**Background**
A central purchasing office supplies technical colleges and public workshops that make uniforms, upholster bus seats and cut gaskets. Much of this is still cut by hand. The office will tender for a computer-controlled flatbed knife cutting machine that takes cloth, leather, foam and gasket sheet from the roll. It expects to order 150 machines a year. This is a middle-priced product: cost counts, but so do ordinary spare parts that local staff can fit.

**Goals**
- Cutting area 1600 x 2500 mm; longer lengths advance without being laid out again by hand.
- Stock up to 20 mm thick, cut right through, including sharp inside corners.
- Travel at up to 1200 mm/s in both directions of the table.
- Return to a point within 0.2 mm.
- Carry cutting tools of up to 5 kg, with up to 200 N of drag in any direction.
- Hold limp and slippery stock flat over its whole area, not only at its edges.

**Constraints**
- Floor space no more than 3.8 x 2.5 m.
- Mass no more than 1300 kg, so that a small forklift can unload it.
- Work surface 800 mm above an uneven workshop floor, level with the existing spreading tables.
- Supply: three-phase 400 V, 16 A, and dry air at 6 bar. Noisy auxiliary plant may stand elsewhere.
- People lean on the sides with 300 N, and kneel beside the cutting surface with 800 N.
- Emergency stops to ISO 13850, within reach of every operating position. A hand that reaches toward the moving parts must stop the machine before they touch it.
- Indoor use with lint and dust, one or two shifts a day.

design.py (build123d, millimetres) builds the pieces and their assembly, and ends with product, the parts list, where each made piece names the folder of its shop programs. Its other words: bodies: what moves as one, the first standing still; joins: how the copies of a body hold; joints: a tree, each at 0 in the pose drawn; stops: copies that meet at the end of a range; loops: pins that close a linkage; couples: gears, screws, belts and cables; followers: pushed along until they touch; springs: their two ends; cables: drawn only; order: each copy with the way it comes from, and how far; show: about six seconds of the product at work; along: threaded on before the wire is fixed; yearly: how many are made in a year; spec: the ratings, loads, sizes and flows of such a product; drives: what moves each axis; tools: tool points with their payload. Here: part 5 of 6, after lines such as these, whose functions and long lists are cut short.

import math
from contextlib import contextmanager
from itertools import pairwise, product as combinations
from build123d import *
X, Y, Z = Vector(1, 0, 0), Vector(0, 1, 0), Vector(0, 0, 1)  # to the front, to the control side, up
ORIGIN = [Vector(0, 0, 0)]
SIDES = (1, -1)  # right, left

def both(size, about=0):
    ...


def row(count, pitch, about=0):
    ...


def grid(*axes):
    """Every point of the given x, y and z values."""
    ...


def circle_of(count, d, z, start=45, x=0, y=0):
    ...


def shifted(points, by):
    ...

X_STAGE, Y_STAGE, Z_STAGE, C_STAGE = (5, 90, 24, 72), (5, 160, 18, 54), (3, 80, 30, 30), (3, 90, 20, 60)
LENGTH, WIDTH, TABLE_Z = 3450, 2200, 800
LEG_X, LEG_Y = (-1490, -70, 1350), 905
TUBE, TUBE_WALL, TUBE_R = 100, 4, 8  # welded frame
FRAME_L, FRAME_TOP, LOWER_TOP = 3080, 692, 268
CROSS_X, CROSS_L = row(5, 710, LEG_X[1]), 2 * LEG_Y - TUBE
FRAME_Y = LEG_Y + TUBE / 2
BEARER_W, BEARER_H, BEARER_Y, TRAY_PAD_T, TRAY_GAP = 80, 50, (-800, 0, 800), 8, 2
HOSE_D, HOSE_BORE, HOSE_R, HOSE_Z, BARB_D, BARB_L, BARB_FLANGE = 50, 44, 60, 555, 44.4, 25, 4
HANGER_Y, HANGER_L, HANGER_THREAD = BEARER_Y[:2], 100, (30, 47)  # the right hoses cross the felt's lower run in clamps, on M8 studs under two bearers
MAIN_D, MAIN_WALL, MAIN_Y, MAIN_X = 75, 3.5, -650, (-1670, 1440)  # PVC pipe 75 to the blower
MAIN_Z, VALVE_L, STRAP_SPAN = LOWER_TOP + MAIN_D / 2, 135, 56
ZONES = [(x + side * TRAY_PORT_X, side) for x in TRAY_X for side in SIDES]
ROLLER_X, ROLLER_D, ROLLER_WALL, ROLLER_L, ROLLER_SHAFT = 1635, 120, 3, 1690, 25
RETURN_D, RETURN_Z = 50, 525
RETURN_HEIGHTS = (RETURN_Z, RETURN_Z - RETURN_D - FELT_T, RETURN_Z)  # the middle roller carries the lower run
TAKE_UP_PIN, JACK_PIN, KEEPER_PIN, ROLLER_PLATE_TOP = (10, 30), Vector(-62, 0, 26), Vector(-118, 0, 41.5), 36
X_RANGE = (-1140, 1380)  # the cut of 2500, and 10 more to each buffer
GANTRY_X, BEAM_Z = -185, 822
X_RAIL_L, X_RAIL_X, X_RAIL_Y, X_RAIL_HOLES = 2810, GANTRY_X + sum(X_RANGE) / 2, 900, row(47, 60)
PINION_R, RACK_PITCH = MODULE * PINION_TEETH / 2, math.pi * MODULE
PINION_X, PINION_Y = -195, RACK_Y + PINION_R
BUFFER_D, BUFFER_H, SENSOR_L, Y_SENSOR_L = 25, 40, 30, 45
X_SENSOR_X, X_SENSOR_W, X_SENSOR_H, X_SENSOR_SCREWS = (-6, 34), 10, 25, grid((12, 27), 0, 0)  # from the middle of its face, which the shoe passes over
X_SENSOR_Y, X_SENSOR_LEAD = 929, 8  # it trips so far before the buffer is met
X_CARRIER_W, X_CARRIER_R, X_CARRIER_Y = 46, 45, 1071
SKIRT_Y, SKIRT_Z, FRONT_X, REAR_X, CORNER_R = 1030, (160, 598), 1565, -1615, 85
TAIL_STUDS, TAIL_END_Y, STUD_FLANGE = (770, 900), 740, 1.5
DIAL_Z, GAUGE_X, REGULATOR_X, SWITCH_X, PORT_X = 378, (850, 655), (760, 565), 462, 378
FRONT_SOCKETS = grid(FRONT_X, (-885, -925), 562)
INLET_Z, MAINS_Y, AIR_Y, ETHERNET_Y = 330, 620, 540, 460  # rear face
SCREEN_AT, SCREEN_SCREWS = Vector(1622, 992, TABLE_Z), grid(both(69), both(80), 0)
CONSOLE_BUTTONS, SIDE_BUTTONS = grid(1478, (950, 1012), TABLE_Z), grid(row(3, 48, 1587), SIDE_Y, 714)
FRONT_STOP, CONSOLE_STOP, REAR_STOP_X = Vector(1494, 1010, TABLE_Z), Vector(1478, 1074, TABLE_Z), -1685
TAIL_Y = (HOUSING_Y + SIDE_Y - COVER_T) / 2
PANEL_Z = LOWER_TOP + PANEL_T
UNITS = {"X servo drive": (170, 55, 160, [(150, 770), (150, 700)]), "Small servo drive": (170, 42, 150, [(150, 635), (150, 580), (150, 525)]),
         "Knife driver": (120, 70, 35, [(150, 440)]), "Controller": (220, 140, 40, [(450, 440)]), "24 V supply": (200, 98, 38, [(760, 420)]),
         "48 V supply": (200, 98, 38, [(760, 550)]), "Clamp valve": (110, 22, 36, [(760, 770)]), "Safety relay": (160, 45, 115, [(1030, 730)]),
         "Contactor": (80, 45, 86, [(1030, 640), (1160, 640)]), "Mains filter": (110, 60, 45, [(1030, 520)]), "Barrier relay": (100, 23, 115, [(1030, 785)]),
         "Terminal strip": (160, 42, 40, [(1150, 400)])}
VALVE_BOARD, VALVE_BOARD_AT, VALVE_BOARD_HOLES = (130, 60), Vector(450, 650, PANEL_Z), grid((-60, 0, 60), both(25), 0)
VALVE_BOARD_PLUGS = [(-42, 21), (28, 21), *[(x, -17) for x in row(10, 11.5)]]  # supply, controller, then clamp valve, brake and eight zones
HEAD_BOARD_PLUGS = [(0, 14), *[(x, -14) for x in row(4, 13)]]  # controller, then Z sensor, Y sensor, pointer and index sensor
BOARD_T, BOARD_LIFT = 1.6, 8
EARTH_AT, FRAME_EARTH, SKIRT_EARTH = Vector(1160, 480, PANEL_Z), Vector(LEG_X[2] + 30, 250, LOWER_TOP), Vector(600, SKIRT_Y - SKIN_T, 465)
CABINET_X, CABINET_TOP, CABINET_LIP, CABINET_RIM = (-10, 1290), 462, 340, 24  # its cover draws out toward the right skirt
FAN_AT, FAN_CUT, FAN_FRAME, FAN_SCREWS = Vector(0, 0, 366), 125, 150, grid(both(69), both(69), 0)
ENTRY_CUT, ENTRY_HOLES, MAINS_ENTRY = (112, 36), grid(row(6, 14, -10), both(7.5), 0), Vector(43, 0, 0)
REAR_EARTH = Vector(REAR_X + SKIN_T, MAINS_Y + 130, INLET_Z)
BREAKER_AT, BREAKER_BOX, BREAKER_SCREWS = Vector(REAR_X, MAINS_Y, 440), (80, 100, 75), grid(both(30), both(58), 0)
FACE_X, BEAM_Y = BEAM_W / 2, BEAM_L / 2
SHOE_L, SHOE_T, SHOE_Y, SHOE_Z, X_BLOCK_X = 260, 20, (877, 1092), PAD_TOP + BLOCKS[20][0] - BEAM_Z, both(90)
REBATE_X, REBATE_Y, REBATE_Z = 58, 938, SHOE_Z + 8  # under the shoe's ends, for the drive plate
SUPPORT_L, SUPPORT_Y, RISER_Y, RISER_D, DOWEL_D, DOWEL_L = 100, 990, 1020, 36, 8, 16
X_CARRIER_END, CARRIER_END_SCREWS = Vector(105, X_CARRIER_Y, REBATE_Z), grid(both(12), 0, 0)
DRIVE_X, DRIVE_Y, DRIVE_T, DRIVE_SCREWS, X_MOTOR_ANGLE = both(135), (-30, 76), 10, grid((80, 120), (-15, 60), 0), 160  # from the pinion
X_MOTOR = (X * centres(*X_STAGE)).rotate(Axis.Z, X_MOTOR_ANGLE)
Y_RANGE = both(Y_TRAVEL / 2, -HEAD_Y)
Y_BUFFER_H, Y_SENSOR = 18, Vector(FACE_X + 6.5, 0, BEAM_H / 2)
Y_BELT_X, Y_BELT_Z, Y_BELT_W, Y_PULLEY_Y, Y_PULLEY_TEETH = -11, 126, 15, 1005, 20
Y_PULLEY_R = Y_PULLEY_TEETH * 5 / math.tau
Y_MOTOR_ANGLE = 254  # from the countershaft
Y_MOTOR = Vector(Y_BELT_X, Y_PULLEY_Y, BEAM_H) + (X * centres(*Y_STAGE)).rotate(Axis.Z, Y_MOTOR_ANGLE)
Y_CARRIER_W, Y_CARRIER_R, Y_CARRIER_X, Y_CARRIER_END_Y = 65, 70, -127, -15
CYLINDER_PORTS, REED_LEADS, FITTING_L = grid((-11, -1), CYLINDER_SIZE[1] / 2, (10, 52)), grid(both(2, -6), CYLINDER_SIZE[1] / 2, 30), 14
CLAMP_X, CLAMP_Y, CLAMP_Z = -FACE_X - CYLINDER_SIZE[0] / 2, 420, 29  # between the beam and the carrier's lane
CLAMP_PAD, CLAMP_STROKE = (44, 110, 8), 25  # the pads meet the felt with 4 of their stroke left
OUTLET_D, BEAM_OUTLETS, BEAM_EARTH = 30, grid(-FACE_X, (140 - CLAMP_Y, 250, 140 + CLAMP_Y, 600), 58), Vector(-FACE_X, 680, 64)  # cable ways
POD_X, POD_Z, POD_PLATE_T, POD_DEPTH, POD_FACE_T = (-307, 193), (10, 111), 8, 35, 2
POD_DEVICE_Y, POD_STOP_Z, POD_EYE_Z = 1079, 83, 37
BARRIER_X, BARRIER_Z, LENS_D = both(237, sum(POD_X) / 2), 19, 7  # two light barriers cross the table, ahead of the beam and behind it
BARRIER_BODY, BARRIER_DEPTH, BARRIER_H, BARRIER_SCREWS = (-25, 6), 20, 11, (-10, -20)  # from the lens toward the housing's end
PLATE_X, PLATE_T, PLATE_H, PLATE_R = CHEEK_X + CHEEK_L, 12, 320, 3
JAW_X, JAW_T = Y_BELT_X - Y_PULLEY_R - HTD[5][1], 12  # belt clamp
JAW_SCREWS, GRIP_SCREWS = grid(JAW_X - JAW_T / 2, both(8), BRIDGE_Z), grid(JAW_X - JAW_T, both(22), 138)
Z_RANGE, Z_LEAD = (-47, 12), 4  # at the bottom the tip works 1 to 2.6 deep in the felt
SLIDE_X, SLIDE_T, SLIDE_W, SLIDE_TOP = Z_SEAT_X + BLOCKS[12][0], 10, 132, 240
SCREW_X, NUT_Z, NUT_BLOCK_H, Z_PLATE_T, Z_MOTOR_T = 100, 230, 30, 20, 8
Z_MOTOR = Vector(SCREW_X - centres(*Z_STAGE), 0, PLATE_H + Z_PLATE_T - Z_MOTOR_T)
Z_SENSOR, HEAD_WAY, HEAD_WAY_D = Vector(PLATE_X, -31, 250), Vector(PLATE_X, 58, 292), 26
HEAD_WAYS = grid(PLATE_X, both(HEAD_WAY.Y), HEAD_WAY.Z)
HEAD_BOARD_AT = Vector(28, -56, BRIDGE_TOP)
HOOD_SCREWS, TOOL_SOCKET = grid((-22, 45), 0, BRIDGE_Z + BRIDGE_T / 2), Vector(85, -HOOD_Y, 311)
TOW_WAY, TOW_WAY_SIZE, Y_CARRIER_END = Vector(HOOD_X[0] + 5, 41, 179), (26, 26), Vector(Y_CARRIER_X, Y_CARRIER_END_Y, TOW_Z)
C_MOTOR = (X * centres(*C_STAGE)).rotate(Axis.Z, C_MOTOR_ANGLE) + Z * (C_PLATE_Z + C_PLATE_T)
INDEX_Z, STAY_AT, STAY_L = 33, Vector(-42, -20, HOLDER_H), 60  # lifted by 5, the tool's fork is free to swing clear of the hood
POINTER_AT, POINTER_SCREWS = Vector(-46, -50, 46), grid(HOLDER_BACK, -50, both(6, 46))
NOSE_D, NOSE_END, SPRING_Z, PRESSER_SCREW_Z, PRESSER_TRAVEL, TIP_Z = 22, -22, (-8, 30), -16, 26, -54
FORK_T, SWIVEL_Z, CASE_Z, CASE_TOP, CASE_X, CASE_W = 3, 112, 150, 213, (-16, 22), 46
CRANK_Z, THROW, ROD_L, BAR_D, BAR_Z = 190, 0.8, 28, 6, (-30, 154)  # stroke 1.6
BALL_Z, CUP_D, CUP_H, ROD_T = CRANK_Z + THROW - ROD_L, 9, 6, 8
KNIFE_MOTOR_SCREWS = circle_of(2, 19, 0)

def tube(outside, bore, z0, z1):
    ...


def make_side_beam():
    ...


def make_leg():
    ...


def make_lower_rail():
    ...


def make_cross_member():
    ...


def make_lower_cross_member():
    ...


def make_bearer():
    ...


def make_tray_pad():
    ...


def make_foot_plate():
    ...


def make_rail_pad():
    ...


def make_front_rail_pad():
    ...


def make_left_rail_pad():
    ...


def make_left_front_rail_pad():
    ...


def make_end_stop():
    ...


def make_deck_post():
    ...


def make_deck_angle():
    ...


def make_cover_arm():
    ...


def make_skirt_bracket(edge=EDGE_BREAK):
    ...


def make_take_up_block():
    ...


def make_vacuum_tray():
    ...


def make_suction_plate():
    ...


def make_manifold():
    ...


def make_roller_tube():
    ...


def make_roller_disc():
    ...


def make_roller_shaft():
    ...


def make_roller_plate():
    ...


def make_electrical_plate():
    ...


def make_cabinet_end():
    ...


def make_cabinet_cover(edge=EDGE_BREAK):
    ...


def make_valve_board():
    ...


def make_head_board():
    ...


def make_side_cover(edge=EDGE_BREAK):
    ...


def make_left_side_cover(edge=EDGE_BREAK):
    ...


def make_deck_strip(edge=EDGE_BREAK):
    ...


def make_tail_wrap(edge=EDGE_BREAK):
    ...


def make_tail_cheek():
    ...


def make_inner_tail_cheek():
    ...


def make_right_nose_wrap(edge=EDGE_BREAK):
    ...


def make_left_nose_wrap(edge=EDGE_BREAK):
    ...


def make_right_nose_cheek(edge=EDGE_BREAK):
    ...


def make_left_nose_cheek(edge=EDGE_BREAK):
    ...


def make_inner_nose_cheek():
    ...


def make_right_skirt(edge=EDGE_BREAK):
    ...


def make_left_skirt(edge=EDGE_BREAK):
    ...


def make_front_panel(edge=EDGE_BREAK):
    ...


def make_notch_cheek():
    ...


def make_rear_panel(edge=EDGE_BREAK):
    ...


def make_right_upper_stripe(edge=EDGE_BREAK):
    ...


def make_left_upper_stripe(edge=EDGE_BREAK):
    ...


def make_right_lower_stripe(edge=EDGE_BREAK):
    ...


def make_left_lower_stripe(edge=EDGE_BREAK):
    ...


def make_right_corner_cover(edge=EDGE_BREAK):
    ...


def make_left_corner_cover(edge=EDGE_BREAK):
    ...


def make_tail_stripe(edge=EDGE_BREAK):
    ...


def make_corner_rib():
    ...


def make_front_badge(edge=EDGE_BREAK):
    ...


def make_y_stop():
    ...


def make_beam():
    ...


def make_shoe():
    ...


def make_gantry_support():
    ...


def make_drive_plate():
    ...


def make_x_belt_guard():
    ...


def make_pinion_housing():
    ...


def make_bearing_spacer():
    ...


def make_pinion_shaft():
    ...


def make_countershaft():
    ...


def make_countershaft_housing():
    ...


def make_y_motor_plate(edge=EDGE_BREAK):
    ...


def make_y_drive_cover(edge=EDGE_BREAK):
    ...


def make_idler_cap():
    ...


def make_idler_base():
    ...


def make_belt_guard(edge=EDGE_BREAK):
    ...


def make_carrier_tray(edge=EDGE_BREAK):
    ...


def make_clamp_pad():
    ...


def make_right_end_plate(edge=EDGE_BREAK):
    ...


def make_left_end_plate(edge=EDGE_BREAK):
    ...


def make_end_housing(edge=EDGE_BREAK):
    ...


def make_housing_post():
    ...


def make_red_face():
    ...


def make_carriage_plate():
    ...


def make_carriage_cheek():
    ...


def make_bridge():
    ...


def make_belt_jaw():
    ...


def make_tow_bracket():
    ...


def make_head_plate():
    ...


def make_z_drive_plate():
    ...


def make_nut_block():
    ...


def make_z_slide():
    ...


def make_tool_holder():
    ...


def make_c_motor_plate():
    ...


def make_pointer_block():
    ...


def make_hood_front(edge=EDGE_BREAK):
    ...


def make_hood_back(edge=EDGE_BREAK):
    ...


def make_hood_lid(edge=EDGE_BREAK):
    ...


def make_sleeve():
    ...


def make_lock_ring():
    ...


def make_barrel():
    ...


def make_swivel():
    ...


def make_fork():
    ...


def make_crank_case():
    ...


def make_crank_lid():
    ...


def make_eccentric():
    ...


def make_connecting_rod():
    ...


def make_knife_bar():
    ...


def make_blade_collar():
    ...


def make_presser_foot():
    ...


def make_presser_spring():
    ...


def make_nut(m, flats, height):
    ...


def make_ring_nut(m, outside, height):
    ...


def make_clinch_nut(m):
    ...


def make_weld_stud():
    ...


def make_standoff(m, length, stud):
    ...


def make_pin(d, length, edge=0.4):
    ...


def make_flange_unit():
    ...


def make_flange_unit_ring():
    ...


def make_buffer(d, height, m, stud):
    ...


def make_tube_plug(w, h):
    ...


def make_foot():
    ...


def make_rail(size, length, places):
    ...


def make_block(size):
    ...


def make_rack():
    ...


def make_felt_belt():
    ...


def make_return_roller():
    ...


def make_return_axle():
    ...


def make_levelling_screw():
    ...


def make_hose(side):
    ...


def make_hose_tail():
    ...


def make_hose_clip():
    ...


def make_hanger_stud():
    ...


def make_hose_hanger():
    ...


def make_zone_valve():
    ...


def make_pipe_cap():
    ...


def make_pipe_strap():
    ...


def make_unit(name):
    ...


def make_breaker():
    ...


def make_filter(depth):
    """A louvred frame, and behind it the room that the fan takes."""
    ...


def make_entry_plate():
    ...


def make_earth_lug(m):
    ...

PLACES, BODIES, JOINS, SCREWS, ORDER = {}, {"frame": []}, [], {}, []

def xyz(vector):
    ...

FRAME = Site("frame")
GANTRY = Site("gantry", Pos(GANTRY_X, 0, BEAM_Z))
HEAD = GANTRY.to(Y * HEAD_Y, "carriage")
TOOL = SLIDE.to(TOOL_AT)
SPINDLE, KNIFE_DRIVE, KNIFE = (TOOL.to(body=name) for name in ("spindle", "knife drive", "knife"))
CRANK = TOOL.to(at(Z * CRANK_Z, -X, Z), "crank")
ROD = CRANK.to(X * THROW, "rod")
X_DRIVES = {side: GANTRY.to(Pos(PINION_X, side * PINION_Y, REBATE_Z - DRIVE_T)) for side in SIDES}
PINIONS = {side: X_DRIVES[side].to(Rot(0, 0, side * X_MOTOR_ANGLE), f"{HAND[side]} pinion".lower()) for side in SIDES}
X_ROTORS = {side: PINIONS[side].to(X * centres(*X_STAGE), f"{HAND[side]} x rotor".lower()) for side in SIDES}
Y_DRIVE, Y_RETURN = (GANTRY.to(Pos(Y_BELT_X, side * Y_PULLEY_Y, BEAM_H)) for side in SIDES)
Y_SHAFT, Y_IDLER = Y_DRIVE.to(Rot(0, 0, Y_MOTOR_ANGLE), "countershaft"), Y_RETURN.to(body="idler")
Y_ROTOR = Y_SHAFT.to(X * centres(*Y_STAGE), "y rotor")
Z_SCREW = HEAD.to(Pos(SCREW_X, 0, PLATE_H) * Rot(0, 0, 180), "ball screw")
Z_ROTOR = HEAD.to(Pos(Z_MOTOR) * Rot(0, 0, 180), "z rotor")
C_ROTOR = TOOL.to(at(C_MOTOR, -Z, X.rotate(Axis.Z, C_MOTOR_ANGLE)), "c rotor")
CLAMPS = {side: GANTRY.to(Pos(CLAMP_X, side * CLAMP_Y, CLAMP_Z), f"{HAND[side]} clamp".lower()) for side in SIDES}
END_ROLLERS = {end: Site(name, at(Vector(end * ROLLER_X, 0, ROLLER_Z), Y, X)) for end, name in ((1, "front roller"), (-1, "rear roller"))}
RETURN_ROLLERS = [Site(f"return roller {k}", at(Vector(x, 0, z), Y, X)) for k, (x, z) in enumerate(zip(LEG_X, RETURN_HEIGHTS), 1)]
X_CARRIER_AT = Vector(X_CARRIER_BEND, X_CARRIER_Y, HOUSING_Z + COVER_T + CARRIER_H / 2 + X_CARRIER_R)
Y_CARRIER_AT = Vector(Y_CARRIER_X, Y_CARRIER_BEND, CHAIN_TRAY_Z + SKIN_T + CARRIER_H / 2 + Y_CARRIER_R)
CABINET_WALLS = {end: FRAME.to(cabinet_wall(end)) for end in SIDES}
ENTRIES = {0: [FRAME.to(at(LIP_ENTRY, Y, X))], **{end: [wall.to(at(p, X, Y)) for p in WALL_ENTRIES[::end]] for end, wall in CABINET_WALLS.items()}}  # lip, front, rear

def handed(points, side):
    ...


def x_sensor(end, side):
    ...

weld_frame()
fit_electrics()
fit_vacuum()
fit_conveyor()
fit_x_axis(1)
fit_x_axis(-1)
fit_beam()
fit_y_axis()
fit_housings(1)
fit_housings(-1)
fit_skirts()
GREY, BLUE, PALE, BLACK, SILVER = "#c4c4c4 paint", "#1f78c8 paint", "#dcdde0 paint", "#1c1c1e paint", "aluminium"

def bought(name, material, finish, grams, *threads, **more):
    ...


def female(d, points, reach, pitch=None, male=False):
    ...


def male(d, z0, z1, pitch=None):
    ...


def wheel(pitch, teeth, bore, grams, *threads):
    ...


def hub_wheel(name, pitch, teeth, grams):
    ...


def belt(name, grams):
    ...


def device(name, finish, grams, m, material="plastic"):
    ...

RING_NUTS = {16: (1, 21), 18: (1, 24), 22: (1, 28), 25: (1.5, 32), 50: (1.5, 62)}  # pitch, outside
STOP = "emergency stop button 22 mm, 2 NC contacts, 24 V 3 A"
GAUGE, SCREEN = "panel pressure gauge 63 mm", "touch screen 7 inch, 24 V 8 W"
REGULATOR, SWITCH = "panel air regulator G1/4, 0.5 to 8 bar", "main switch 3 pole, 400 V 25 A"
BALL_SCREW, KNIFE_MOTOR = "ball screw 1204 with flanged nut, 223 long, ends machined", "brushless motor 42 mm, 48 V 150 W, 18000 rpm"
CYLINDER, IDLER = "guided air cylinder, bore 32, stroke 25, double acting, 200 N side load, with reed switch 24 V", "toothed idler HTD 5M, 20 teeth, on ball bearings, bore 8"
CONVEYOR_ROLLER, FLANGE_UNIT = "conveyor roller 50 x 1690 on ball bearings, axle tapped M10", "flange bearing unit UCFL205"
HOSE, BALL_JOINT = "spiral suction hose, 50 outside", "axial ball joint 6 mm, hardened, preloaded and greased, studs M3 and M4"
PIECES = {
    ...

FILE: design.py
    "Y drive pulley": wheel(5, Y_PULLEY_TEETH, 15, 24),
    **hub_wheel("Z motor pulley", 3, Z_STAGE[2], 22),
    **hub_wheel("Z screw pulley", 3, Z_STAGE[3], 24),
    **hub_wheel("C motor pulley", 3, C_STAGE[2], 11),
    "Sleeve pulley": wheel(3, C_STAGE[3], 40, 45),
    "Y idler": bought(IDLER, "aluminium", SILVER, 30),
    "Y idler hub": bought(IDLER, "steel", "steel", 10),
    "Belt clamp plate": bought("toothed belt clamp plate HTD 5M, for 15 wide", "aluminium", SILVER, 35, female(4, shifted(GRIP_SCREWS, X * JAW_T), X * 9.7)),
    "X belt": belt("450-5M, 15 wide", 29),
    "Y motor belt": belt("800-5M, 9 wide", 30),
    "Y belt": {**belt("5M, 15 wide, steel cord, open, 4120 long", 260), "finish": "white plastic"},
    "Z belt": belt("240-3M, 9 wide", 6),
    "C belt": belt("270-3M, 9 wide", 7),
    "Ball screw": bought(BALL_SCREW, "steel", "steel", 175, male(10, Z_PLATE_T, 27, 1)),
    "Ball nut": bought(BALL_SCREW, "steel", "steel", 137),
    "Knife motor": bought(KNIFE_MOTOR, "aluminium", SILVER, 425, female(3, KNIFE_MOTOR_SCREWS, -Z * 6), female(12, [-Z * 70], Z * 6, 1)),
    "Knife motor shaft": bought(KNIFE_MOTOR, "steel", "steel", 5),
    "Tool plug": bought("keyed plug M12, 8 pin, 60 V 6 A", "brass", "chrome", 20, male(12, 0, -6, 1)),
    "Ball stud": bought(BALL_JOINT, "steel", "steel", 2, male(3, 0, -6)),
    "Ball cup": bought(BALL_JOINT, "steel", "steel", 4, male(4, CUP_H, CUP_H + 7)),
    "Blade": bought("carbide oscillating blade 0.63 x 6 x 31", "tungsten carbide", "steel", 1),
    "Air cylinder": bought(CYLINDER, "aluminium", SILVER, 780),
    "Piston rod": bought(CYLINDER, "steel", "steel", 910),
    "X carrier": bought("cable carrier 25 x 46, R45", "plastic", "black plastic", 860),
    "Y carrier": bought("cable carrier 25 x 65, R70", "plastic", "black plastic", 750),
    "X carrier end": bought("cable carrier end bracket 46, with strain relief", "plastic", "black plastic", 30, female(4, CARRIER_END_SCREWS, -Z * 12)),
    "Y carrier end": bought("cable carrier end bracket 65, with strain relief", "plastic", "black plastic", 50, female(4, CARRIER_END_SCREWS, -Z * 12)),
    "Felt belt": bought("air-permeable conveyor felt belt 4 x 1680, spliced on the machine", "felt", "#5c5a5a paint", 27000, flexible=True),
    "Return roller": bought(CONVEYOR_ROLLER, "steel", "zinc steel", 4200),
    "Return axle": bought(CONVEYOR_ROLLER, "steel", "steel", 2350, *[female(10, [Z * end * CROSS_L / 2], -Z * end * 20) for end in SIDES]),
    "Right hose": bought(f"{HOSE}, 1770 long", "rubber", "grey plastic", 870, flexible=True),
    "Left hose": bought(f"{HOSE}, 980 long", "rubber", "grey plastic", 480, flexible=True),
    "Hose tail": device("bulkhead hose tail 44, M50 x 1.5, with its seal", "grey plastic", 45, HOSE_D, "PVC"),
    "Hose clip": bought("worm-drive hose clip DIN 3017, 40 to 60", "steel", "zinc steel", 20),
    "Hanger stud": bought(f"weld stud ISO 13918 PD, M8 x {HANGER_L}", "steel", "steel", 33, male(8, HANGER_L - 40, HANGER_L)),
    "Hose hanger": bought("two-screw pipe clamp 48 to 53, rubber lined, with M8 boss", "steel", "zinc steel", 80, female(8, [Z * HANGER_THREAD[0]], Z * (HANGER_THREAD[1] - HANGER_THREAD[0]))),
    "Zone valve": bought("direct-acting solenoid vacuum valve DN40 with hose tail and saddle for pipe 75, 24 V 10 W", "PVC", "grey plastic", 750),
    "Pipe cap": bought("PVC end cap 75", "PVC", "grey plastic", 85),
    "Pipe strap": bought("pipe saddle strap 75", "steel", "zinc steel", 90),
    "X servo drive": bought("servo drive 230 V 750 W, 15 A peak, with safe torque off", "plastic", "dark grey plastic", 1300),
    "Small servo drive": bought("servo drive 230 V 400 W, 9 A peak, with safe torque off", "plastic", "dark grey plastic", 900),
    "Knife driver": bought("brushless motor driver 48 V 8 A, with safe torque off", "aluminium", BLACK, 280),
    "Controller": bought("DSP motion controller, 6 axes, Ethernet, 24 V 15 W", "steel", BLACK, 900),
    "24 V supply": bought("enclosed power supply 230 V to 24 V 200 W", "aluminium", SILVER, 650),
    "48 V supply": bought("enclosed power supply 230 V to 48 V 350 W", "aluminium", SILVER, 750),
    "Clamp valve": bought("5/2 solenoid air valve G1/8, spring return, with silencers, 24 V 3 W", "aluminium", SILVER, 130),
    "Safety relay": bought("two-channel safety relay with expansion block, instant and delayed contacts 6 A, 24 V 5 W", "plastic", "yellow plastic", 450),
    "Barrier relay": bought("safety control unit for two light barriers, self-testing, 24 V 3 W", "plastic", "yellow plastic", 200),
    **{f"Barrier {part}": bought(f"safety light barrier {part}, through-beam, range 5 m, 24 V 0.5 W", "plastic", "yellow plastic", 12, female(3, grid(BARRIER_SCREWS, 0, 0), Z * 6))
       for part in ("sender", "receiver")},
    "Filter fan": bought("filter fan 24 V 5 W, 55 m3/h, cut-out 125, IP54", "plastic", "grey plastic", 420),
    "Exit filter": bought("exit filter, cut-out 125, IP54", "plastic", "grey plastic", 150),
    "Entry plate": bought("cable entry plate with 13 membrane grommets and strain relief, cut-out 112 x 36", "rubber", "black rubber", 28),
    "Contactor": bought("contactor 3 pole 400 V 18 A with mirror contact, coil 24 V 5 W", "plastic", "grey plastic", 480),
    "Mains filter": bought("mains filter, three phases and neutral, 400 V 16 A", "steel", "zinc steel", 600),
    "Breaker": bought("circuit breaker 3 pole 400 V C16, in a flush box with flap and PE terminal, IP54", "plastic", "white plastic", 620),
    "Terminal strip": bought("finger-safe terminal strip, 24 ways, 400 V 25 A", "plastic", "grey plastic", 260),
    **{f"Earth lug M{m}": bought(f"earth ring terminal M{m}, 2.5 mm2", "copper", "tin", 2) for m in (4, 5)},
    "Stop button": device(STOP, "grey plastic", 45, 22),
    "Stop mushroom": bought(STOP, "plastic", "red plastic", 15),
    "Start button": device("green push button 22 mm, 24 V 3 A", "green plastic", 30, 22),
    "Pause button": device("red push button 22 mm, 24 V 3 A", "red plastic", 30, 22),
    "Small button": device("metal push button 16 mm, 24 V 2 A", "chrome", 18, 16, "brass"),
    "Light sensor": device("diffuse light sensor M18, range 400, 24 V 0.5 W", "black plastic", 40, 18),
    "Data port": device("panel RJ45 socket 22 mm", "black plastic", 20, 22),
    "Signal socket": device("keyed panel socket 16 mm, 4 pin, 24 V 5 A", "black plastic", 12, 16),
    "Tool socket": device("keyed panel socket and plug 16 mm, 8 pin, 60 V 6 A", "chrome", 30, 16, "brass"),
    "Air inlet": device("bulkhead push-in air fitting 8 mm, M16", "chrome", 30, 16, "brass"),
    "Mains gland": bought("cable gland M25", "plastic", "black plastic", 18, male(25, 0, -10, 1.5)),
    "Gauge": device(GAUGE, "white plastic", 110, 22),
    "Gauge hand": bought(GAUGE, "plastic", "black plastic", 1),
    "Regulator": bought(REGULATOR, "aluminium", SILVER, 160, male(22, 0, 10, 1)),
    "Regulator knob": bought(REGULATOR, "plastic", "black plastic", 25, female(22, ORIGIN, Z * 11, 1)),
    "Main switch": bought(SWITCH, "plastic", "grey plastic", 170, male(22, 0, 10, 1)),
    "Switch knob": bought(SWITCH, "plastic", "black plastic", 40, female(22, ORIGIN, Z * 11, 1)),
    "Touch screen": bought(SCREEN, "plastic", "white plastic", 560, female(4, SCREEN_SCREWS, Z * 7)),
    "Screen glass": bought(SCREEN, "glass", "#8f93a8 plastic", 40),
    **{name: bought(f"inductive proximity sensor M{m} x 1, {length} long, range {reach} on all metals, 24 V 0.2 W", "brass", "chrome", grams, male(m, 0, length, 1))
       for name, m, length, reach, grams in (("Sensor", 8, SENSOR_L, 2, 12), ("Y sensor", 8, Y_SENSOR_L, 2, 15))},
    "X sensor": bought("inductive block sensor 10 x 25 x 40, flush, range 3 on all metals, 24 V 0.2 W", "plastic", "black plastic", 20),
    "Pointer": bought("red laser pointer module 12 x 35, 5 V 0.2 W", "aluminium", "red paint", 12),
}

# ======== Motion ========


def joint(name, kind, on, site, axis=Z, span=None, **more):
    return {"name": name, "type": kind, "on": on, "moves": site.body, "at": xyz(site.point()), "axis": xyz(axis), **({"range": list(span)} if span else {}), **more}


def free_hinge(on, site, axis=Z):
    return joint(site.body, "hinge", on, site, axis)


def belted(follower, driver, wheels, belt_copy):
    return {"follows": follower, "drive": driver, "between": list(wheels), "belt": belt_copy}

JOINTS = [
    joint("x", "slide", "frame", GANTRY, X, X_RANGE),
    joint("y", "slide", "gantry", HEAD, Y, Y_RANGE),
    joint("z", "slide", "carriage", TOOL, Z, Z_RANGE),
    joint("c", "hinge", "slide", SPINDLE, Z, both(180)),
    free_hinge("spindle", KNIFE_DRIVE),
    free_hinge("knife drive", CRANK, X),
    free_hinge("crank", ROD, X),
    joint("stroke", "slide", "spindle", KNIFE, Z, (-2 * THROW, 0)),
    joint("presser", "slide", "spindle", TOOL.to(body="presser"), Z, (0, PRESSER_TRAVEL)),
    *[joint(clamp.body, "slide", "gantry", clamp, -Z, (0, CLAMP_STROKE)) for clamp in CLAMPS.values()],
    *[free_hinge("gantry", site) for site in (*PINIONS.values(), *X_ROTORS.values(), Y_SHAFT, Y_ROTOR, Y_IDLER)],
    free_hinge("carriage", Z_SCREW),
    free_hinge("carriage", Z_ROTOR),
    free_hinge("slide", C_ROTOR),
    *[free_hinge("frame", roller, Y) for roller in (*END_ROLLERS.values(), *RETURN_ROLLERS)],
]

COUPLES = [
    *[{"follows": PINIONS[side].body, "drive": "x", "ratio": -side * math.degrees(1 / PINION_R), "between": [f"Pinion shaft-{k}", f"Rack-{k}"]} for k, side in enumerate(SIDES, 1)],
    *[belted(X_ROTORS[side].body, PINIONS[side].body, (f"X motor pulley-{k}", f"X wheel-{k}"), f"X belt-{k}") for k, side in enumerate(SIDES, 1)],
    {**belted("countershaft", "y", ("Y drive pulley-1", "Belt clamp plate-1"), "Y belt-1"), "ratio": -math.degrees(1 / Y_PULLEY_R)},
    belted("idler", "countershaft", ("Y idler-1", "Y drive pulley-1"), "Y belt-1"),
    belted("y rotor", "countershaft", ("Y motor pulley-1", "Y wheel-1"), "Y motor belt-1"),
    {"follows": "ball screw", "drive": "z", "ratio": -360 / Z_LEAD, "between": ["Ball screw-1", "Ball nut-1"], "unit": True},
    belted("z rotor", "ball screw", ("Z motor pulley-1", "Z screw pulley-1"), "Z belt-1"),
    belted("c rotor", "c", ("C motor pulley-1", "Sleeve pulley-1"), "C belt-1"),
    belted("rear roller", "front roller", ("Roller tube-2", "Roller tube-1"), "Felt belt-1"),
    *[{**belted(roller.body, "front roller", (f"Return roller-{k}", "Roller tube-1"), "Felt belt-1"), "crossed": z < RETURN_Z}
      for k, (roller, z) in enumerate(zip(RETURN_ROLLERS, RETURN_HEIGHTS), 1)],
]

DRIVES = [
    {"joint": "x", "by": ["X servo-1", "X servo shaft-1"], "rated": 1000, "peak": 3000, "speed": 1200},  # both X servos drive it, each 2.39 N m x 3 / 13.5 mm
    {"joint": "y", "by": ["Y servo-1", "Y servo shaft-1"], "rated": 225, "peak": 675, "speed": 1200},  # 1.27 N m x 3 / 15.9 mm
    {"joint": "z", "by": ["Z servo-1", "Z servo shaft-1"], "rated": 850, "peak": 2500, "speed": 200, "brake": True},  # 0.64 N m on a lead of 4
    {"joint": "c", "by": ["C servo-1", "C servo shaft-1"], "rated": 0.9, "peak": 2.7, "speed": 3600},
    {"joint": "crank", "by": ["Knife motor-1", "Knife motor shaft-1"], "rated": 0.07, "peak": 0.2, "speed": 108000},
    *[{"joint": CLAMPS[side].body, "by": [f"Air cylinder-{k}", f"Piston rod-{k}"], "rated": 290, "peak": 320, "speed": 200} for k, side in enumerate(SIDES, 1)],  # at 4 bar
]

SHOW = [
    {"move": {"x": -500, "y": 60}, "seconds": 0.8},
    {"move": {"z": Z_RANGE[0]}, "seconds": 0.4},
    {"move": {"x": 760, "crank": 3600}, "seconds": 1.6},
    {"move": {"c": -90}, "seconds": 0.2},
    {"move": {"y": -400, "crank": 5400}, "seconds": 0.7},
    {"move": {"c": -180}, "seconds": 0.2},
    {"move": {"x": 100, "crank": 7920}, "seconds": 0.9},
    {"move": {"z": 0, "c": 0, **{clamp.body: CLAMP_STROKE - 2 for clamp in CLAMPS.values()}}, "seconds": 0.4},
    {"move": {"x": 600, "y": 0, "front roller": round(math.degrees(1000 / ROLLER_D))}, "seconds": 1},  # the clamped felt turns the roller, which has no drive
]


CABLES, TERMINALS = [], {}
AIR, EARTH = "blue plastic", "green plastic"
LOOM_Z, GAP_Y, TROUGH_Z = CABINET_TOP - 10, 985, 608  # in the cabinet; between frame and skirt; in the side housings, under the X servos
RUN_Y, RUN_Z, UNDER_PIPE_Z = CROSS_L / 2 - 5, LOWER_TOP + 7, LOWER_TOP - 16  # tied along the lower rails and cross members
LANES = [(y, -5.1) for y in row(5, 7.6)] + [(y, 1.5) for y in (-16, -9.7, -4.4, 0, 9.7, 16, 4.4)] + [(y, 7) for y in both(3)]  # across a carrier, and toward its bend's centre
BUNDLE = circle_of(len(LANES) - 2, 27.5, 0) + grid(both(3), 0, 0)
FREE_HOLES = {wall: [(entry, hole) for entry in entries for hole in ENTRY_HOLES] for wall, entries in ENTRIES.items()}


def cable(d, *stretches, finish="black rubber", bend=None):
    """Each stretch is a site and points on it; the corners are rounded."""
    points = [(site.body, site.point(Vector(p))) for site, *route in stretches for p in route]
    legs = [b - a for (_, a), (_, b) in pairwise(points)]
    through = [(*points[0], legs[0])]
    for (body, corner), (u, v) in zip(points[1:], pairwise(legs)):
        reach = min((bend or 3.3 * d) * math.tan(math.radians(u.get_angle(v)) / 2), u.length / (1.02 if u is legs[0] else 2.04), v.length / (1.02 if v is legs[-1] else 2.04))
        through += [(body, corner - u.normalized() * reach, u), (body, corner + v.normalized() * reach, v)][:1 + (reach > 0.1)]
    through.append((*points[-1], legs[-1]))
    CABLES.append({"d": d, "finish": finish, "through": [[body, xyz(p), xyz(way.normalized())] for body, p, way in through]})


def terminal(name, copy=0):
    """The next free terminal of a unit on the electrical plate, and the loom above it."""
    k = TERMINALS[name, copy] = TERMINALS.get((name, copy), -1) + 1
    if name == "Valve board":
        point = VALVE_BOARD_AT + Vector(*VALVE_BOARD_PLUGS[k], BOARD_LIFT + BOARD_T)
    else:
        length, _, height, places = UNITS[name]
        point = Vector(*places[copy], PANEL_Z + height) + X * (13 - length / 2 + k * {"Controller": 7, "Safety relay": 8}.get(name, 12))
    return FRAME, point, Vector(point.X, point.Y, LOOM_Z)


def to_terminal(name, copy=0):
    site, point, above = terminal(name, copy)
    return site, above, point


def leave(name, wall, copy=0, way=None):
    """From a unit, out through the next free hole in the cabinet's lip (0), front (1) or rear (-1)."""
    entry, hole = way or FREE_HOLES[wall].pop(0)
    inside = entry.point(hole - Z * 38)
    return *terminal(name, copy), Vector(inside.X, inside.Y, LOOM_Z), inside, entry.point(hole + Z * 3)


def to_side(name, end, side):
    """Out of an end of the cabinet, and for the left side along the cross member, under the vacuum main."""
    *way, hole = leave(name, end)
    x = LEG_X[1 + (end > 0)] + end * (TUBE / 2 + 6)
    return *way, Vector(x, hole.Y, hole.Z), *(grid(x, (200, -780), UNDER_PIPE_Z) if side < 0 else ())


def along_rail(lane, x):
    return grid((-270, x), RUN_Y - 6 * lane, RUN_Z)


def into_nose(name, x, side, *onward):
    """Up between frame and skirt, ahead of the front leg."""
    return *to_side(name, 1, side), *handed([Vector(p) for p in ((x, RUN_Y, DIAL_Z), (x, GAP_Y, DIAL_Z), (x, GAP_Y, TROUGH_Z + 30), *onward)], side)


def into_tail(name, lane, side, *onward):
    """Along the lower rail, and up behind the rear leg."""
    x, y = -FRAME_L / 2 - 9, X_SENSOR_Y - 8 * lane
    return *to_side(name, -1, side), *handed(along_rail(lane, x) + [Vector(p) for p in ((x, y, RUN_Z), (x, y, TROUGH_Z), *onward)], side)


def behind_dial(x, depth):
    return grid(x, (SKIRT_Y - depth - 40, SKIRT_Y - depth), DIAL_Z)


def to_skirt(name, *onward):
    *way, hole = leave(name, 0)
    return *way, hole + Y * 35, *onward


def through_x_carrier(lane, name, copy=0):
    (aside, inward), centre, x = LANES[lane], X_CARRIER_AT, -180 - 9 * lane
    y, r = centre.Y + aside, X_CARRIER_R - inward
    *way, hole = leave(name, -1, copy)
    bend = [centre + Vector(r / math.cos(math.pi / 12), aside).rotate(Axis.Y, angle) for angle in range(75, -90, -30)]
    rising = [(x, hole.Y, hole.Z), (x, GAP_Y, hole.Z), (x, GAP_Y, TROUGH_Z), (x, y, TROUGH_Z), (x + 60, y, centre.Z - r)]
    return (*way, *rising, *bend), (GANTRY, (X_CARRIER_END.X - 50, y, centre.Z + r - BEAM_Z))


def into_beam(lane, unit, y):
    """Up the right support and along the beam's hollow."""
    carrier, (_, end) = through_x_carrier(lane, *unit)
    x, aside, _ = BUNDLE[lane]
    return carrier, (GANTRY, end, (x, RISER_Y + aside, end[2]), (x, RISER_Y + aside, 42 + aside), (x, y, 42 + aside))


def out_of_beam(lane, unit, outlet, aside=0, up=0):
    """Gives the way to a hole in the beam's back, and the point in that hole."""
    hole = BEAM_OUTLETS[outlet] + Vector(0, aside, up)
    return (*into_beam(lane, unit, hole.Y + 150), (GANTRY, (5, hole.Y, hole.Z))), hole


def to_head(lane, unit, k):
    """Through both carriers and the tow bracket's window; gives the way and the point behind the window."""
    way, hole = out_of_beam(lane, unit, 1, 10 * (k % 2) - 5, 10 * (k // 2) - 5)
    centre = Y_CARRIER_AT + X * row(4, -11)[k]
    bend = [centre + Vector(0, -Y_CARRIER_R / math.cos(math.pi / 12)).rotate(Axis.X, angle) for angle in range(75, -90, -30)]
    window, top = TOW_WAY + Vector(15, row(4, 10)[k], -1), centre.Z + Y_CARRIER_R
    return (*way, (GANTRY, (centre.X, hole.Y, hole.Z), (centre.X, hole.Y - 130, centre.Z - Y_CARRIER_R), *bend), (HEAD, (centre.X, window.Y, top), (-62, window.Y, window.Z))), window


def wire_supply():
    foot, back = BREAKER_AT + Vector(60, 0, -BREAKER_BOX[1] / 2), BREAKER_AT + X * BREAKER_BOX[2]
    cable(13.5, (FRAME, (REAR_X - 28, MAINS_Y, INLET_Z), (foot.X, MAINS_Y, INLET_Z), foot))
    *way, hole = leave("Terminal strip", -1, way=(ENTRIES[-1][0], MAINS_ENTRY))
    cable(11, (*way, hole - X * 120, *along_rail(5, -1300), back + X * 90, back))
    cable(4, terminal("Terminal strip"), (FRAME, EARTH_AT + Vector(45, 0, LOOM_Z - PANEL_Z), EARTH_AT + Vector(45, 0, 3), EARTH_AT + Vector(18, 0, 3)), finish=EARTH)
    pe, rear_lug = foot + Vector(-30, 30, 0), REAR_EARTH + X * (STUD_FLANGE + 3) - Y * 18
    cable(4, (FRAME, pe, (pe.X, pe.Y, INLET_Z), rear_lug - Y * 27, rear_lug), finish=EARTH)  # from the PE terminal in the breaker's box
    frame_lug, skirt_lug = (stud + out * (STUD_FLANGE + 3) - X * 18 for stud, out in ((FRAME_EARTH, Z), (SKIRT_EARTH, -Y)))
    *way, hole = leave("Terminal strip", 1)
    cable(4, (*way, hole + X * 30, frame_lug - X * 27, frame_lug), finish=EARTH)
    cable(4, to_skirt("Terminal strip", skirt_lug - X * 27, skirt_lug), finish=EARTH)
    for name, shift in (("Terminal strip", 12), ("Mains filter", -12)):
        cable(9, to_skirt(name, *behind_dial(SWITCH_X + shift, 66.5)))
    drives = [(name, copy) for name in ("X servo drive", "Small servo drive") for copy in range(len(UNITS[name][3]))]
    for d, source, loads in ((8, "Mains filter", ["Contactor", "24 V supply"]), (6, "48 V supply", ["Knife driver"]), (5, "24 V supply", ["Controller", "Safety relay", "Barrier relay"]),
                             (5, "Safety relay", ["Valve board"]), (4, "Safety relay", ["Barrier relay", "Contactor", "Controller", "Knife driver"]),
                             (5, "Controller", ["Valve board", "Knife driver"]), (4, "Valve board", ["Clamp valve"])):
        for load in loads:
            cable(d, terminal(source), to_terminal(load))
    for d, unit in ((8, "Contactor"), (4, "Safety relay"), (8, "Terminal strip"), (6, "48 V supply")):
        cable(d, terminal(unit), to_terminal("Contactor", 1))
    for drive, (d, source) in combinations(drives, ((7, "Terminal strip"), (5, "Controller"), (4, "Safety relay"))):
        cable(d, terminal(source), to_terminal(*drive))
    fan = CABINET_WALLS[-1].point(FAN_AT + Vector(-30, 0, FAN_CUT / 2 - 0.5))
    cable(3, terminal("24 V supply"), (FRAME, (fan.X, fan.Y, LOOM_Z), fan))
    cable(4, terminal("Valve board"), to_terminal("Small servo drive", 1))  # the Z brake joins its motor's cable
    for x, _ in ZONES:
        *way, corner = to_side("Valve board", 1 if x > 0 else -1, 1)
        solenoid = Vector(x, MAIN_Y - 90, MAIN_Z + 90)
        cable(4, (*way, corner, *grid(corner.X, (200, MAIN_Y + 80), RUN_Z), (x, MAIN_Y + 80, RUN_Z), solenoid + Vector(0, 90, 25), solenoid + Z * 25, solenoid))
    inlet, outlet = (behind_dial(x, 56.5) for x in both(4, REGULATOR_X[0]))
    cable(8, (FRAME, (REAR_X + 22, AIR_Y, INLET_Z), (-1400, AIR_Y, INLET_Z), *along_rail(2, -1300)[::-1], (660, RUN_Y - 8, RUN_Z), *inlet), finish=AIR)
    cable(6, to_skirt("Clamp valve", *outlet), finish=AIR)
    for start, end, depth in ((REGULATOR_X[0] + 12, GAUGE_X[0], 25), (REGULATOR_X[1] + 12, GAUGE_X[1], 25), (REGULATOR_X[0] - 12, REGULATOR_X[1], 56.5)):
        cable(4, (FRAME, (start, SKIRT_Y - 56.5, DIAL_Z), (start, FRAME_Y - depth, DIAL_Z), (end, FRAME_Y - depth, DIAL_Z), (end, SKIRT_Y - depth, DIAL_Z)), finish=AIR)


def wire_table():
    def below(point, depth):
        return point - Z * (depth + 40), point - Z * depth

    cable(4, into_nose("Safety relay", 1455, -1, *below(FRONT_STOP, 45)))
    front, rear = (x_sensor(end, 1).point(Vector(X_SENSOR_X[1], 0, 10)) for end in SIDES)
    for side in SIDES:
        cable(4, into_tail("Safety relay", 1, side, (REAR_STOP_X, rear.Y - 8, TROUGH_Z), *below(Vector(REAR_STOP_X, TAIL_Y, TABLE_Z), 45)))
        cable(3, into_tail("Controller", 0, side, (-FRAME_L / 2 - 9, rear.Y, rear.Z), rear))
        cable(3, into_nose("Controller", 1442, side, (1442, GAP_Y, front.Z), (1442, front.Y, front.Z), front))
    cable(6, into_nose("Controller", 1474, 1, *below(SCREEN_AT, 24)))
    for k, button in enumerate(CONSOLE_BUTTONS):
        cable(4, into_nose("Controller", 1447 + 5 * k, 1, *below(button, 40)))
    for k, (button, unit) in enumerate(zip(SIDE_BUTTONS, ("Safety relay", "Controller", "Controller"))):  # reset, vacuum, feed
        cable(3, into_nose(unit, 1458 + 5 * k, 1, button - Y * 60, button - Y * 28))
    for socket in FRONT_SOCKETS:
        cable(4, (*to_side("Controller", 1, -1), (1470, socket.Y, DIAL_Z), socket - X * 70, socket - X * 16))
    cable(5, to_skirt("Controller", *behind_dial(PORT_X, 30)))
    cable(5, (*to_side("Controller", -1, 1), *along_rail(3.2, -1300), (-1400, ETHERNET_Y, INLET_Z), (REAR_X + 30, ETHERNET_Y, INLET_Z)))
    cable(4, into_nose("Safety relay", 1436, 1, *below(CONSOLE_STOP, 45)))


def wire_gantry():
    socket = Vector(PINION_X - 52, PINION_Y, REBATE_Z - DRIVE_T - 98) + X_MOTOR
    round_motor = [Vector(-SHOE_L / 2, X_CARRIER_Y - 10, SHOE_Z - 30), Vector(socket.X - 26, X_CARRIER_Y - 10, socket.Z + 30), socket - X * 26, socket]
    down_left = [Vector(0, RISER_Y, 42), Vector(0, RISER_Y, SHOE_Z - 30), Vector(-50, X_CARRIER_Y - 10, SHOE_Z - 30)]
    cable(7, *through_x_carrier(0, "X servo drive"), (GANTRY, *round_motor))
    cable(7, *into_beam(1, ("X servo drive", 1), -800), (GANTRY, *handed(down_left + round_motor, -1)))
    way, hole = out_of_beam(2, ("Small servo drive", 0), 3, -4)
    socket = [Y_MOTOR + Vector(reach, 0, -74).rotate(Axis.Z, Y_MOTOR_ANGLE) for reach in (80, 42)]
    cable(7, *way, (GANTRY, (socket[0].X, hole.Y, hole.Z), *socket))
    way, hole = out_of_beam(11, ["Terminal strip"], 3, 5, 4)
    cable(4, *way, (GANTRY, hole - X * 25, BEAM_EARTH - Vector(3, 35), BEAM_EARTH - Vector(3, 18)), finish=EARTH)
    for lane, source, y, z, depth, across_x in ((7, "Safety relay", POD_DEVICE_Y, POD_STOP_Z, 45, -5), (8, "Controller", POD_DEVICE_Y, POD_EYE_Z, 45, -10),
                                                (12, "Barrier relay", BEAM_Y + POD_PLATE_T + BARRIER_DEPTH / 2, BARRIER_Z, POD_X[1] - BARRIER_X[1] - BARRIER_BODY[0], 5)):
        def ends(end, side, aside):
            x = POD_X[end > 0] - depth * end
            return [(x - 50 * end, side * y + aside, 60), (x - 22 * end, side * y + aside, z), (x, side * y + aside, z)]

        cable(4, *into_beam(lane, [source], y - 4), (GANTRY, *ends(1, 1, -4)))
        for side in SIDES:
            cable(4, (GANTRY, *ends(1, side, 5 * side)[::-1], *ends(-1, side, 5 * side)))
        cable(4, (GANTRY, *ends(-1, 1, -4)[::-1], *grid(across_x, both(4 - y), 57), *ends(-1, -1, 4)))


def wire_clamps():
    """Both tubes and the reed switches' lead come to the right clamp, and go on through the beam to the left one."""
    def to_clamp(side, port, aside, up):
        hole, end = BEAM_OUTLETS[1 + side] + Vector(0, aside, up), port + Vector(CLAMP_X, side * CLAMP_Y, CLAMP_Z)
        return [Vector(5, hole.Y, hole.Z), Vector(end.X, hole.Y, hole.Z), end + Y * 15, end]

    ports = shifted(CYLINDER_PORTS, Y * FITTING_L)
    for lane, unit, d, (first, second), aside, up, finish in ((5, "Clamp valve", 6, ports[0::2], 3.5, -6, AIR), (6, "Clamp valve", 6, ports[1::2], 3.5, 6, AIR),
                                                              (13, "Controller", 3, REED_LEADS, 3, 0, "black rubber")):
        inward = to_clamp(1, first, aside, up)
        cable(d, *into_beam(lane, [unit], inward[0].Y + 150), (GANTRY, *inward), finish=finish)
        cable(d, (GANTRY, *to_clamp(1, second, -aside, up)[::-1], *to_clamp(-1, first, aside, up)), finish=finish)


def wire_head():
    plugs = [HEAD_BOARD_AT + Vector(x, y, BOARD_LIFT + BOARD_T) for x, y in HEAD_BOARD_PLUGS]
    way, window = to_head(3, ("Small servo drive", 1), 1)
    cable(7, *way, (HEAD, (Z_MOTOR.X, window.Y, window.Z), (Z_MOTOR.X, window.Y, Z_MOTOR.Z - 106)))
    way, window = to_head(4, ("Small servo drive", 2), 3)
    socket = C_MOTOR + Vector(0, -26, 66)
    cable(7, *way, (HEAD, (70, HEAD_WAY.Y, window.Z), (70, HEAD_WAY.Y, HEAD_WAY.Z), HEAD_WAY + X * 45, HEAD_WAY + Vector(50, 0, 60), HEAD_WAY + Vector(50, -55, 60)),
          (TOOL, socket + Z * 30, socket))
    way, window = to_head(9, ["Knife driver"], 2)
    cable(6, *way, (HEAD, (68, window.Y - 5, window.Z - 8), (70, -42, 215), TOOL_SOCKET + Y * 40, TOOL_SOCKET + Y * 14))
    plug = Vector(CASE_X[1] + 94, 0, CRANK_Z)
    cable(5, (HEAD, TOOL_SOCKET - Y * 36, TOOL_SOCKET + Vector(0, -150, -10), (330, -220, 250)), (KNIFE_DRIVE, plug + Vector(120, -70, -10), plug + X * 85, plug), bend=90)
    way, window = to_head(10, ["Controller"], 0)
    cable(6, *way, (HEAD, (plugs[0].X, window.Y, window.Z + 8), plugs[0] + Z * 36, plugs[0]))
    home, limit, left_way = Z_SENSOR + X * (SLIDE_X - PLATE_X - 1.5 - SENSOR_L), Y_SENSOR + X * Y_SENSOR_L, HEAD_WAYS[0]
    cable(3, (HEAD, plugs[1], plugs[1] + Z * 86, home - X * 25, home))
    cable(3, (HEAD, plugs[2], plugs[2] + Z * 28, (105, -45, 190), (105, -45, limit.Z), (105, 0, limit.Z), limit))
    for plug, aside, *ends in ((plugs[3], 3, POINTER_AT + Z * 45, POINTER_AT + Z * 15), (plugs[4], -3, (-46, -70, 90), (0, -70, INDEX_Z), (0, -21 - SENSOR_L, INDEX_Z))):
        way = left_way + Y * aside
        cable(3, (HEAD, plug, Vector(plug.X, plug.Y, way.Z), way - X * 20, way + X * 30, way + Vector(30, 0, 50), way + Vector(56, 0, 50)), (TOOL, *ends))


wire_supply()
wire_table()
wire_gantry()
wire_clamps()
wire_head()


def copies(name, piece):
    return [place * piece for place in PLACES[name]]


if __name__ == "__main__":
    assembly = Compound(children=[
        *copies("Side beam", make_side_beam()),  # Side beam
        *copies("Leg", make_leg()),  # Leg
        *copies("Lower rail", make_lower_rail()),  # Lower rail
        *copies("Foot plate", make_foot_plate()),  # Foot plate
        *copies("Skirt bracket", make_skirt_bracket()),  # Skirt bracket
        *copies("Rail pad", make_rail_pad()),  # Rail pad
        *copies("Left rail pad", make_left_rail_pad()),  # Left rail pad
        *copies("Front rail pad", make_front_rail_pad()),  # Front rail pad
        *copies("Left front rail pad", make_left_front_rail_pad()),  # Left front rail pad
        *copies("End stop", make_end_stop()),  # End stop
        *copies("Take up block", make_take_up_block()),  # Take up block
        *copies("Deck post", make_deck_post()),  # Deck post
        *copies("Deck angle", make_deck_angle()),  # Deck angle
        *copies("Cover arm", make_cover_arm()),  # Cover arm
        *copies("Lower cross member", make_lower_cross_member()),  # Lower cross member
        *copies("Cross member", make_cross_member()),  # Cross member
        *copies("Bearer", make_bearer()),  # Bearer
        *copies("Tray pad", make_tray_pad()),  # Tray pad
        *copies("Electrical plate", make_electrical_plate()),  # Electrical plate
        *copies("Cabinet end", make_cabinet_end()),  # Cabinet end
        *copies("Cabinet cover", make_cabinet_cover()),  # Cabinet cover
        *copies("Valve board", make_valve_board()),  # Valve board
        *copies("Manifold", make_manifold()),  # Manifold
        *copies("Vacuum tray", make_vacuum_tray()),  # Vacuum tray
        *copies("Suction plate", make_suction_plate()),  # Suction plate
        *copies("Roller tube", make_roller_tube()),  # Roller tube
        *copies("Roller disc", make_roller_disc()),  # Roller disc
        *copies("Roller shaft", make_roller_shaft()),  # Roller shaft
        *copies("Roller plate", make_roller_plate()),  # Roller plate
        *copies("Shoe", make_shoe()),  # Shoe
        *copies("Drive plate", make_drive_plate()),  # Drive plate
        *copies("Pinion housing", make_pinion_housing()),  # Pinion housing
        *copies("Bearing spacer", make_bearing_spacer()),  # Bearing spacer
        *copies("Pinion shaft", make_pinion_shaft()),  # Pinion shaft
        *copies("X belt guard", make_x_belt_guard()),  # X belt guard
        *copies("Deck strip", make_deck_strip()),  # Deck strip
        *copies("Gantry support", make_gantry_support()),  # Gantry support
        *copies("Beam", make_beam()),  # Beam
        *copies("Carrier tray", make_carrier_tray()),  # Carrier tray
        *copies("Clamp pad", make_clamp_pad()),  # Clamp pad
        *copies("Y stop", make_y_stop()),  # Y stop
        *copies("Right end plate", make_right_end_plate()),  # Right end plate
        *copies("End housing", make_end_housing()),  # End housing
        *copies("Housing post", make_housing_post()),  # Housing post
        *copies("Red face", make_red_face()),  # Red face
        *copies("Left end plate", make_left_end_plate()),  # Left end plate
        *copies("Countershaft housing", make_countershaft_housing()),  # Countershaft housing
        *copies("Countershaft", make_countershaft()),  # Countershaft
        *copies("Y motor plate", make_y_motor_plate()),  # Y motor plate
        *copies("Idler base", make_idler_base()),  # Idler base
        *copies("Belt guard", make_belt_guard()),  # Belt guard
        *copies("Y drive cover", make_y_drive_cover()),  # Y drive cover
        *copies("Idler cap", make_idler_cap()),  # Idler cap
        *copies("Carriage plate", make_carriage_plate()),  # Carriage plate
        *copies("Belt jaw", make_belt_jaw()),  # Belt jaw
        *copies("Bridge", make_bridge()),  # Bridge
        *copies("Head board", make_head_board()),  # Head board
        *copies("Tow bracket", make_tow_bracket()),  # Tow bracket
        *copies("Carriage cheek", make_carriage_cheek()),  # Carriage cheek
        *copies("Head plate", make_head_plate()),  # Head plate
        *copies("Z drive plate", make_z_drive_plate()),  # Z drive plate
        *copies("Nut block", make_nut_block()),  # Nut block
        *copies("Tool holder", make_tool_holder()),  # Tool holder
        *copies("Sleeve", make_sleeve()),  # Sleeve
        *copies("Z slide", make_z_slide()),  # Z slide
        *copies("C motor plate", make_c_motor_plate()),  # C motor plate
        *copies("Pointer block", make_pointer_block()),  # Pointer block
        *copies("Barrel", make_barrel()),  # Barrel
        *copies("Knife bar", make_knife_bar()),  # Knife bar
        *copies("Lock ring", make_lock_ring()),  # Lock ring
        *copies("Swivel", make_swivel()),  # Swivel
        *copies("Fork", make_fork()),  # Fork
        *copies("Eccentric", make_eccentric()),  # Eccentric
        *copies("Crank case", make_crank_case()),  # Crank case
        *copies("Connecting rod", make_connecting_rod()),  # Connecting rod
        *copies("Crank lid", make_crank_lid()),  # Crank lid
        *copies("Blade collar", make_blade_collar()),  # Blade collar
        *copies("Presser spring", make_presser_spring()),  # Presser spring
        *copies("Presser foot", make_presser_foot()),  # Presser foot
        *copies("Hood front", make_hood_front()),  # Hood front
        *copies("Hood back", make_hood_back()),  # Hood back
        *copies("Hood lid", make_hood_lid()),  # Hood lid
        *copies("Side cover", make_side_cover()),  # Side cover
        *copies("Left side cover", make_left_side_cover()),  # Left side cover
        *copies("Tail wrap", make_tail_wrap()),  # Tail wrap
        *copies("Tail cheek", make_tail_cheek()),  # Tail cheek
        *copies("Inner tail cheek", make_inner_tail_cheek()),  # Inner tail cheek
        *copies("Right nose wrap", make_right_nose_wrap()),  # Right nose wrap
        *copies("Right nose cheek", make_right_nose_cheek()),  # Right nose cheek
        *copies("Inner nose cheek", make_inner_nose_cheek()),  # Inner nose cheek
        *copies("Left nose wrap", make_left_nose_wrap()),  # Left nose wrap
        *copies("Left nose cheek", make_left_nose_cheek()),  # Left nose cheek
        *copies("Front panel", make_front_panel()),  # Front panel
        *copies("Notch cheek", make_notch_cheek()),  # Notch cheek
        *copies("Front badge", make_front_badge()),  # Front badge
        *copies("Right corner cover", make_right_corner_cover()),  # Right corner cover
        *copies("Corner rib", make_corner_rib()),  # Corner rib
        *copies("Left corner cover", make_left_corner_cover()),  # Left corner cover
        *copies("Rear panel", make_rear_panel()),  # Rear panel
        *copies("Tail stripe", make_tail_stripe()),  # Tail stripe
        *copies("Right skirt", make_right_skirt()),  # Right skirt
        *copies("Right upper stripe", make_right_upper_stripe()),  # Right upper stripe
        *copies("Right lower stripe", make_right_lower_stripe()),  # Right lower stripe
        *copies("Left skirt", make_left_skirt()),  # Left skirt
        *copies("Left upper stripe", make_left_upper_stripe()),  # Left upper stripe
        *copies("Left lower stripe", make_left_lower_stripe()),  # Left lower stripe
        *copies("Weld stud", make_weld_stud()),  # Weld stud
        *copies("Earth lug M5", make_earth_lug(5)),  # Earth lug M5
        *copies("Nut M5", make_nut(5, 8, 4.7)),  # Nut M5
        *copies("Beam plug", make_tube_plug(TUBE, TUBE)),  # Beam plug
        *copies("Bearer plug", make_tube_plug(BEARER_W, BEARER_H)),  # Bearer plug
        *copies("Nut M24", make_nut(24, 36, 21.5)),  # Nut M24
        *copies("Foot", make_foot()),  # Foot
        *copies("Clinch nut M4", make_clinch_nut(4)),  # Clinch nut M4
        *copies("Clinch nut M3", make_clinch_nut(3)),  # Clinch nut M3
        *copies("X servo drive", make_unit("X servo drive")),  # X servo drive
        *copies("Small servo drive", make_unit("Small servo drive")),  # Small servo drive
        *copies("Knife driver", make_unit("Knife driver")),  # Knife driver
        *copies("Controller", make_unit("Controller")),  # Controller
        *copies("24 V supply", make_unit("24 V supply")),  # 24 V supply
        *copies("48 V supply", make_unit("48 V supply")),  # 48 V supply
        *copies("Clamp valve", make_unit("Clamp valve")),  # Clamp valve
        *copies("Safety relay", make_unit("Safety relay")),  # Safety relay
        *copies("Barrier relay", make_unit("Barrier relay")),  # Barrier relay
        *copies("Contactor", make_unit("Contactor")),  # Contactor
        *copies("Mains filter", make_unit("Mains filter")),  # Mains filter
        *copies("Breaker", make_breaker()),  # Breaker
        *copies("Terminal strip", make_unit("Terminal strip")),  # Terminal strip
        *copies("Filter fan", make_filter(55)),  # Filter fan
        *copies("Exit filter", make_filter(18)),  # Exit filter
        *copies("Entry plate", make_entry_plate()),  # Entry plate
        *copies("Earth lug M4", make_earth_lug(4)),  # Earth lug M4
        *copies("Board standoff", make_standoff(3, BOARD_LIFT, 6)),  # Board standoff
        *copies("Pipe cap", make_pipe_cap()),  # Pipe cap
        *copies("Zone valve", make_zone_valve()),  # Zone valve
        *copies("Pipe strap", make_pipe_strap()),  # Pipe strap
        *copies("Levelling screw", make_levelling_screw()),  # Levelling screw
        *copies("Hose tail", make_hose_tail()),  # Hose tail
        *copies("Ring nut M50", make_ring_nut(50, RING_NUTS[50][1], 5)),  # Ring nut M50
        *copies("Hose clip", make_hose_clip()),  # Hose clip
        *copies("Hanger stud", make_hanger_stud()),  # Hanger stud
        *copies("Hose hanger", make_hose_hanger()),  # Hose hanger
        *copies("Right hose", make_hose(1)),  # Right hose
        *copies("Left hose", make_hose(-1)),  # Left hose
        *copies("Return axle", make_return_axle()),  # Return axle

        *copies("Return roller", make_return_roller()),  # Return roller
        *copies("Flange unit", make_flange_unit()),  # Flange unit
        *copies("Flange unit ring", make_flange_unit_ring()),  # Flange unit ring
        *copies("Thick washer", tube(26, 13, 0, 4)),  # Thick washer
        *copies("Take up pin", make_pin(*TAKE_UP_PIN, 1)),  # Take up pin
        *copies("Felt belt", make_felt_belt()),  # Felt belt
        *copies("X block", make_block(20)),  # X block
        *copies("X rail", make_rail(20, X_RAIL_L, X_RAIL_HOLES)),  # X rail
        *copies("Rack", make_rack()),  # Rack
        *copies("Buffer", make_buffer(BUFFER_D, BUFFER_H, 6, 10)),  # Buffer
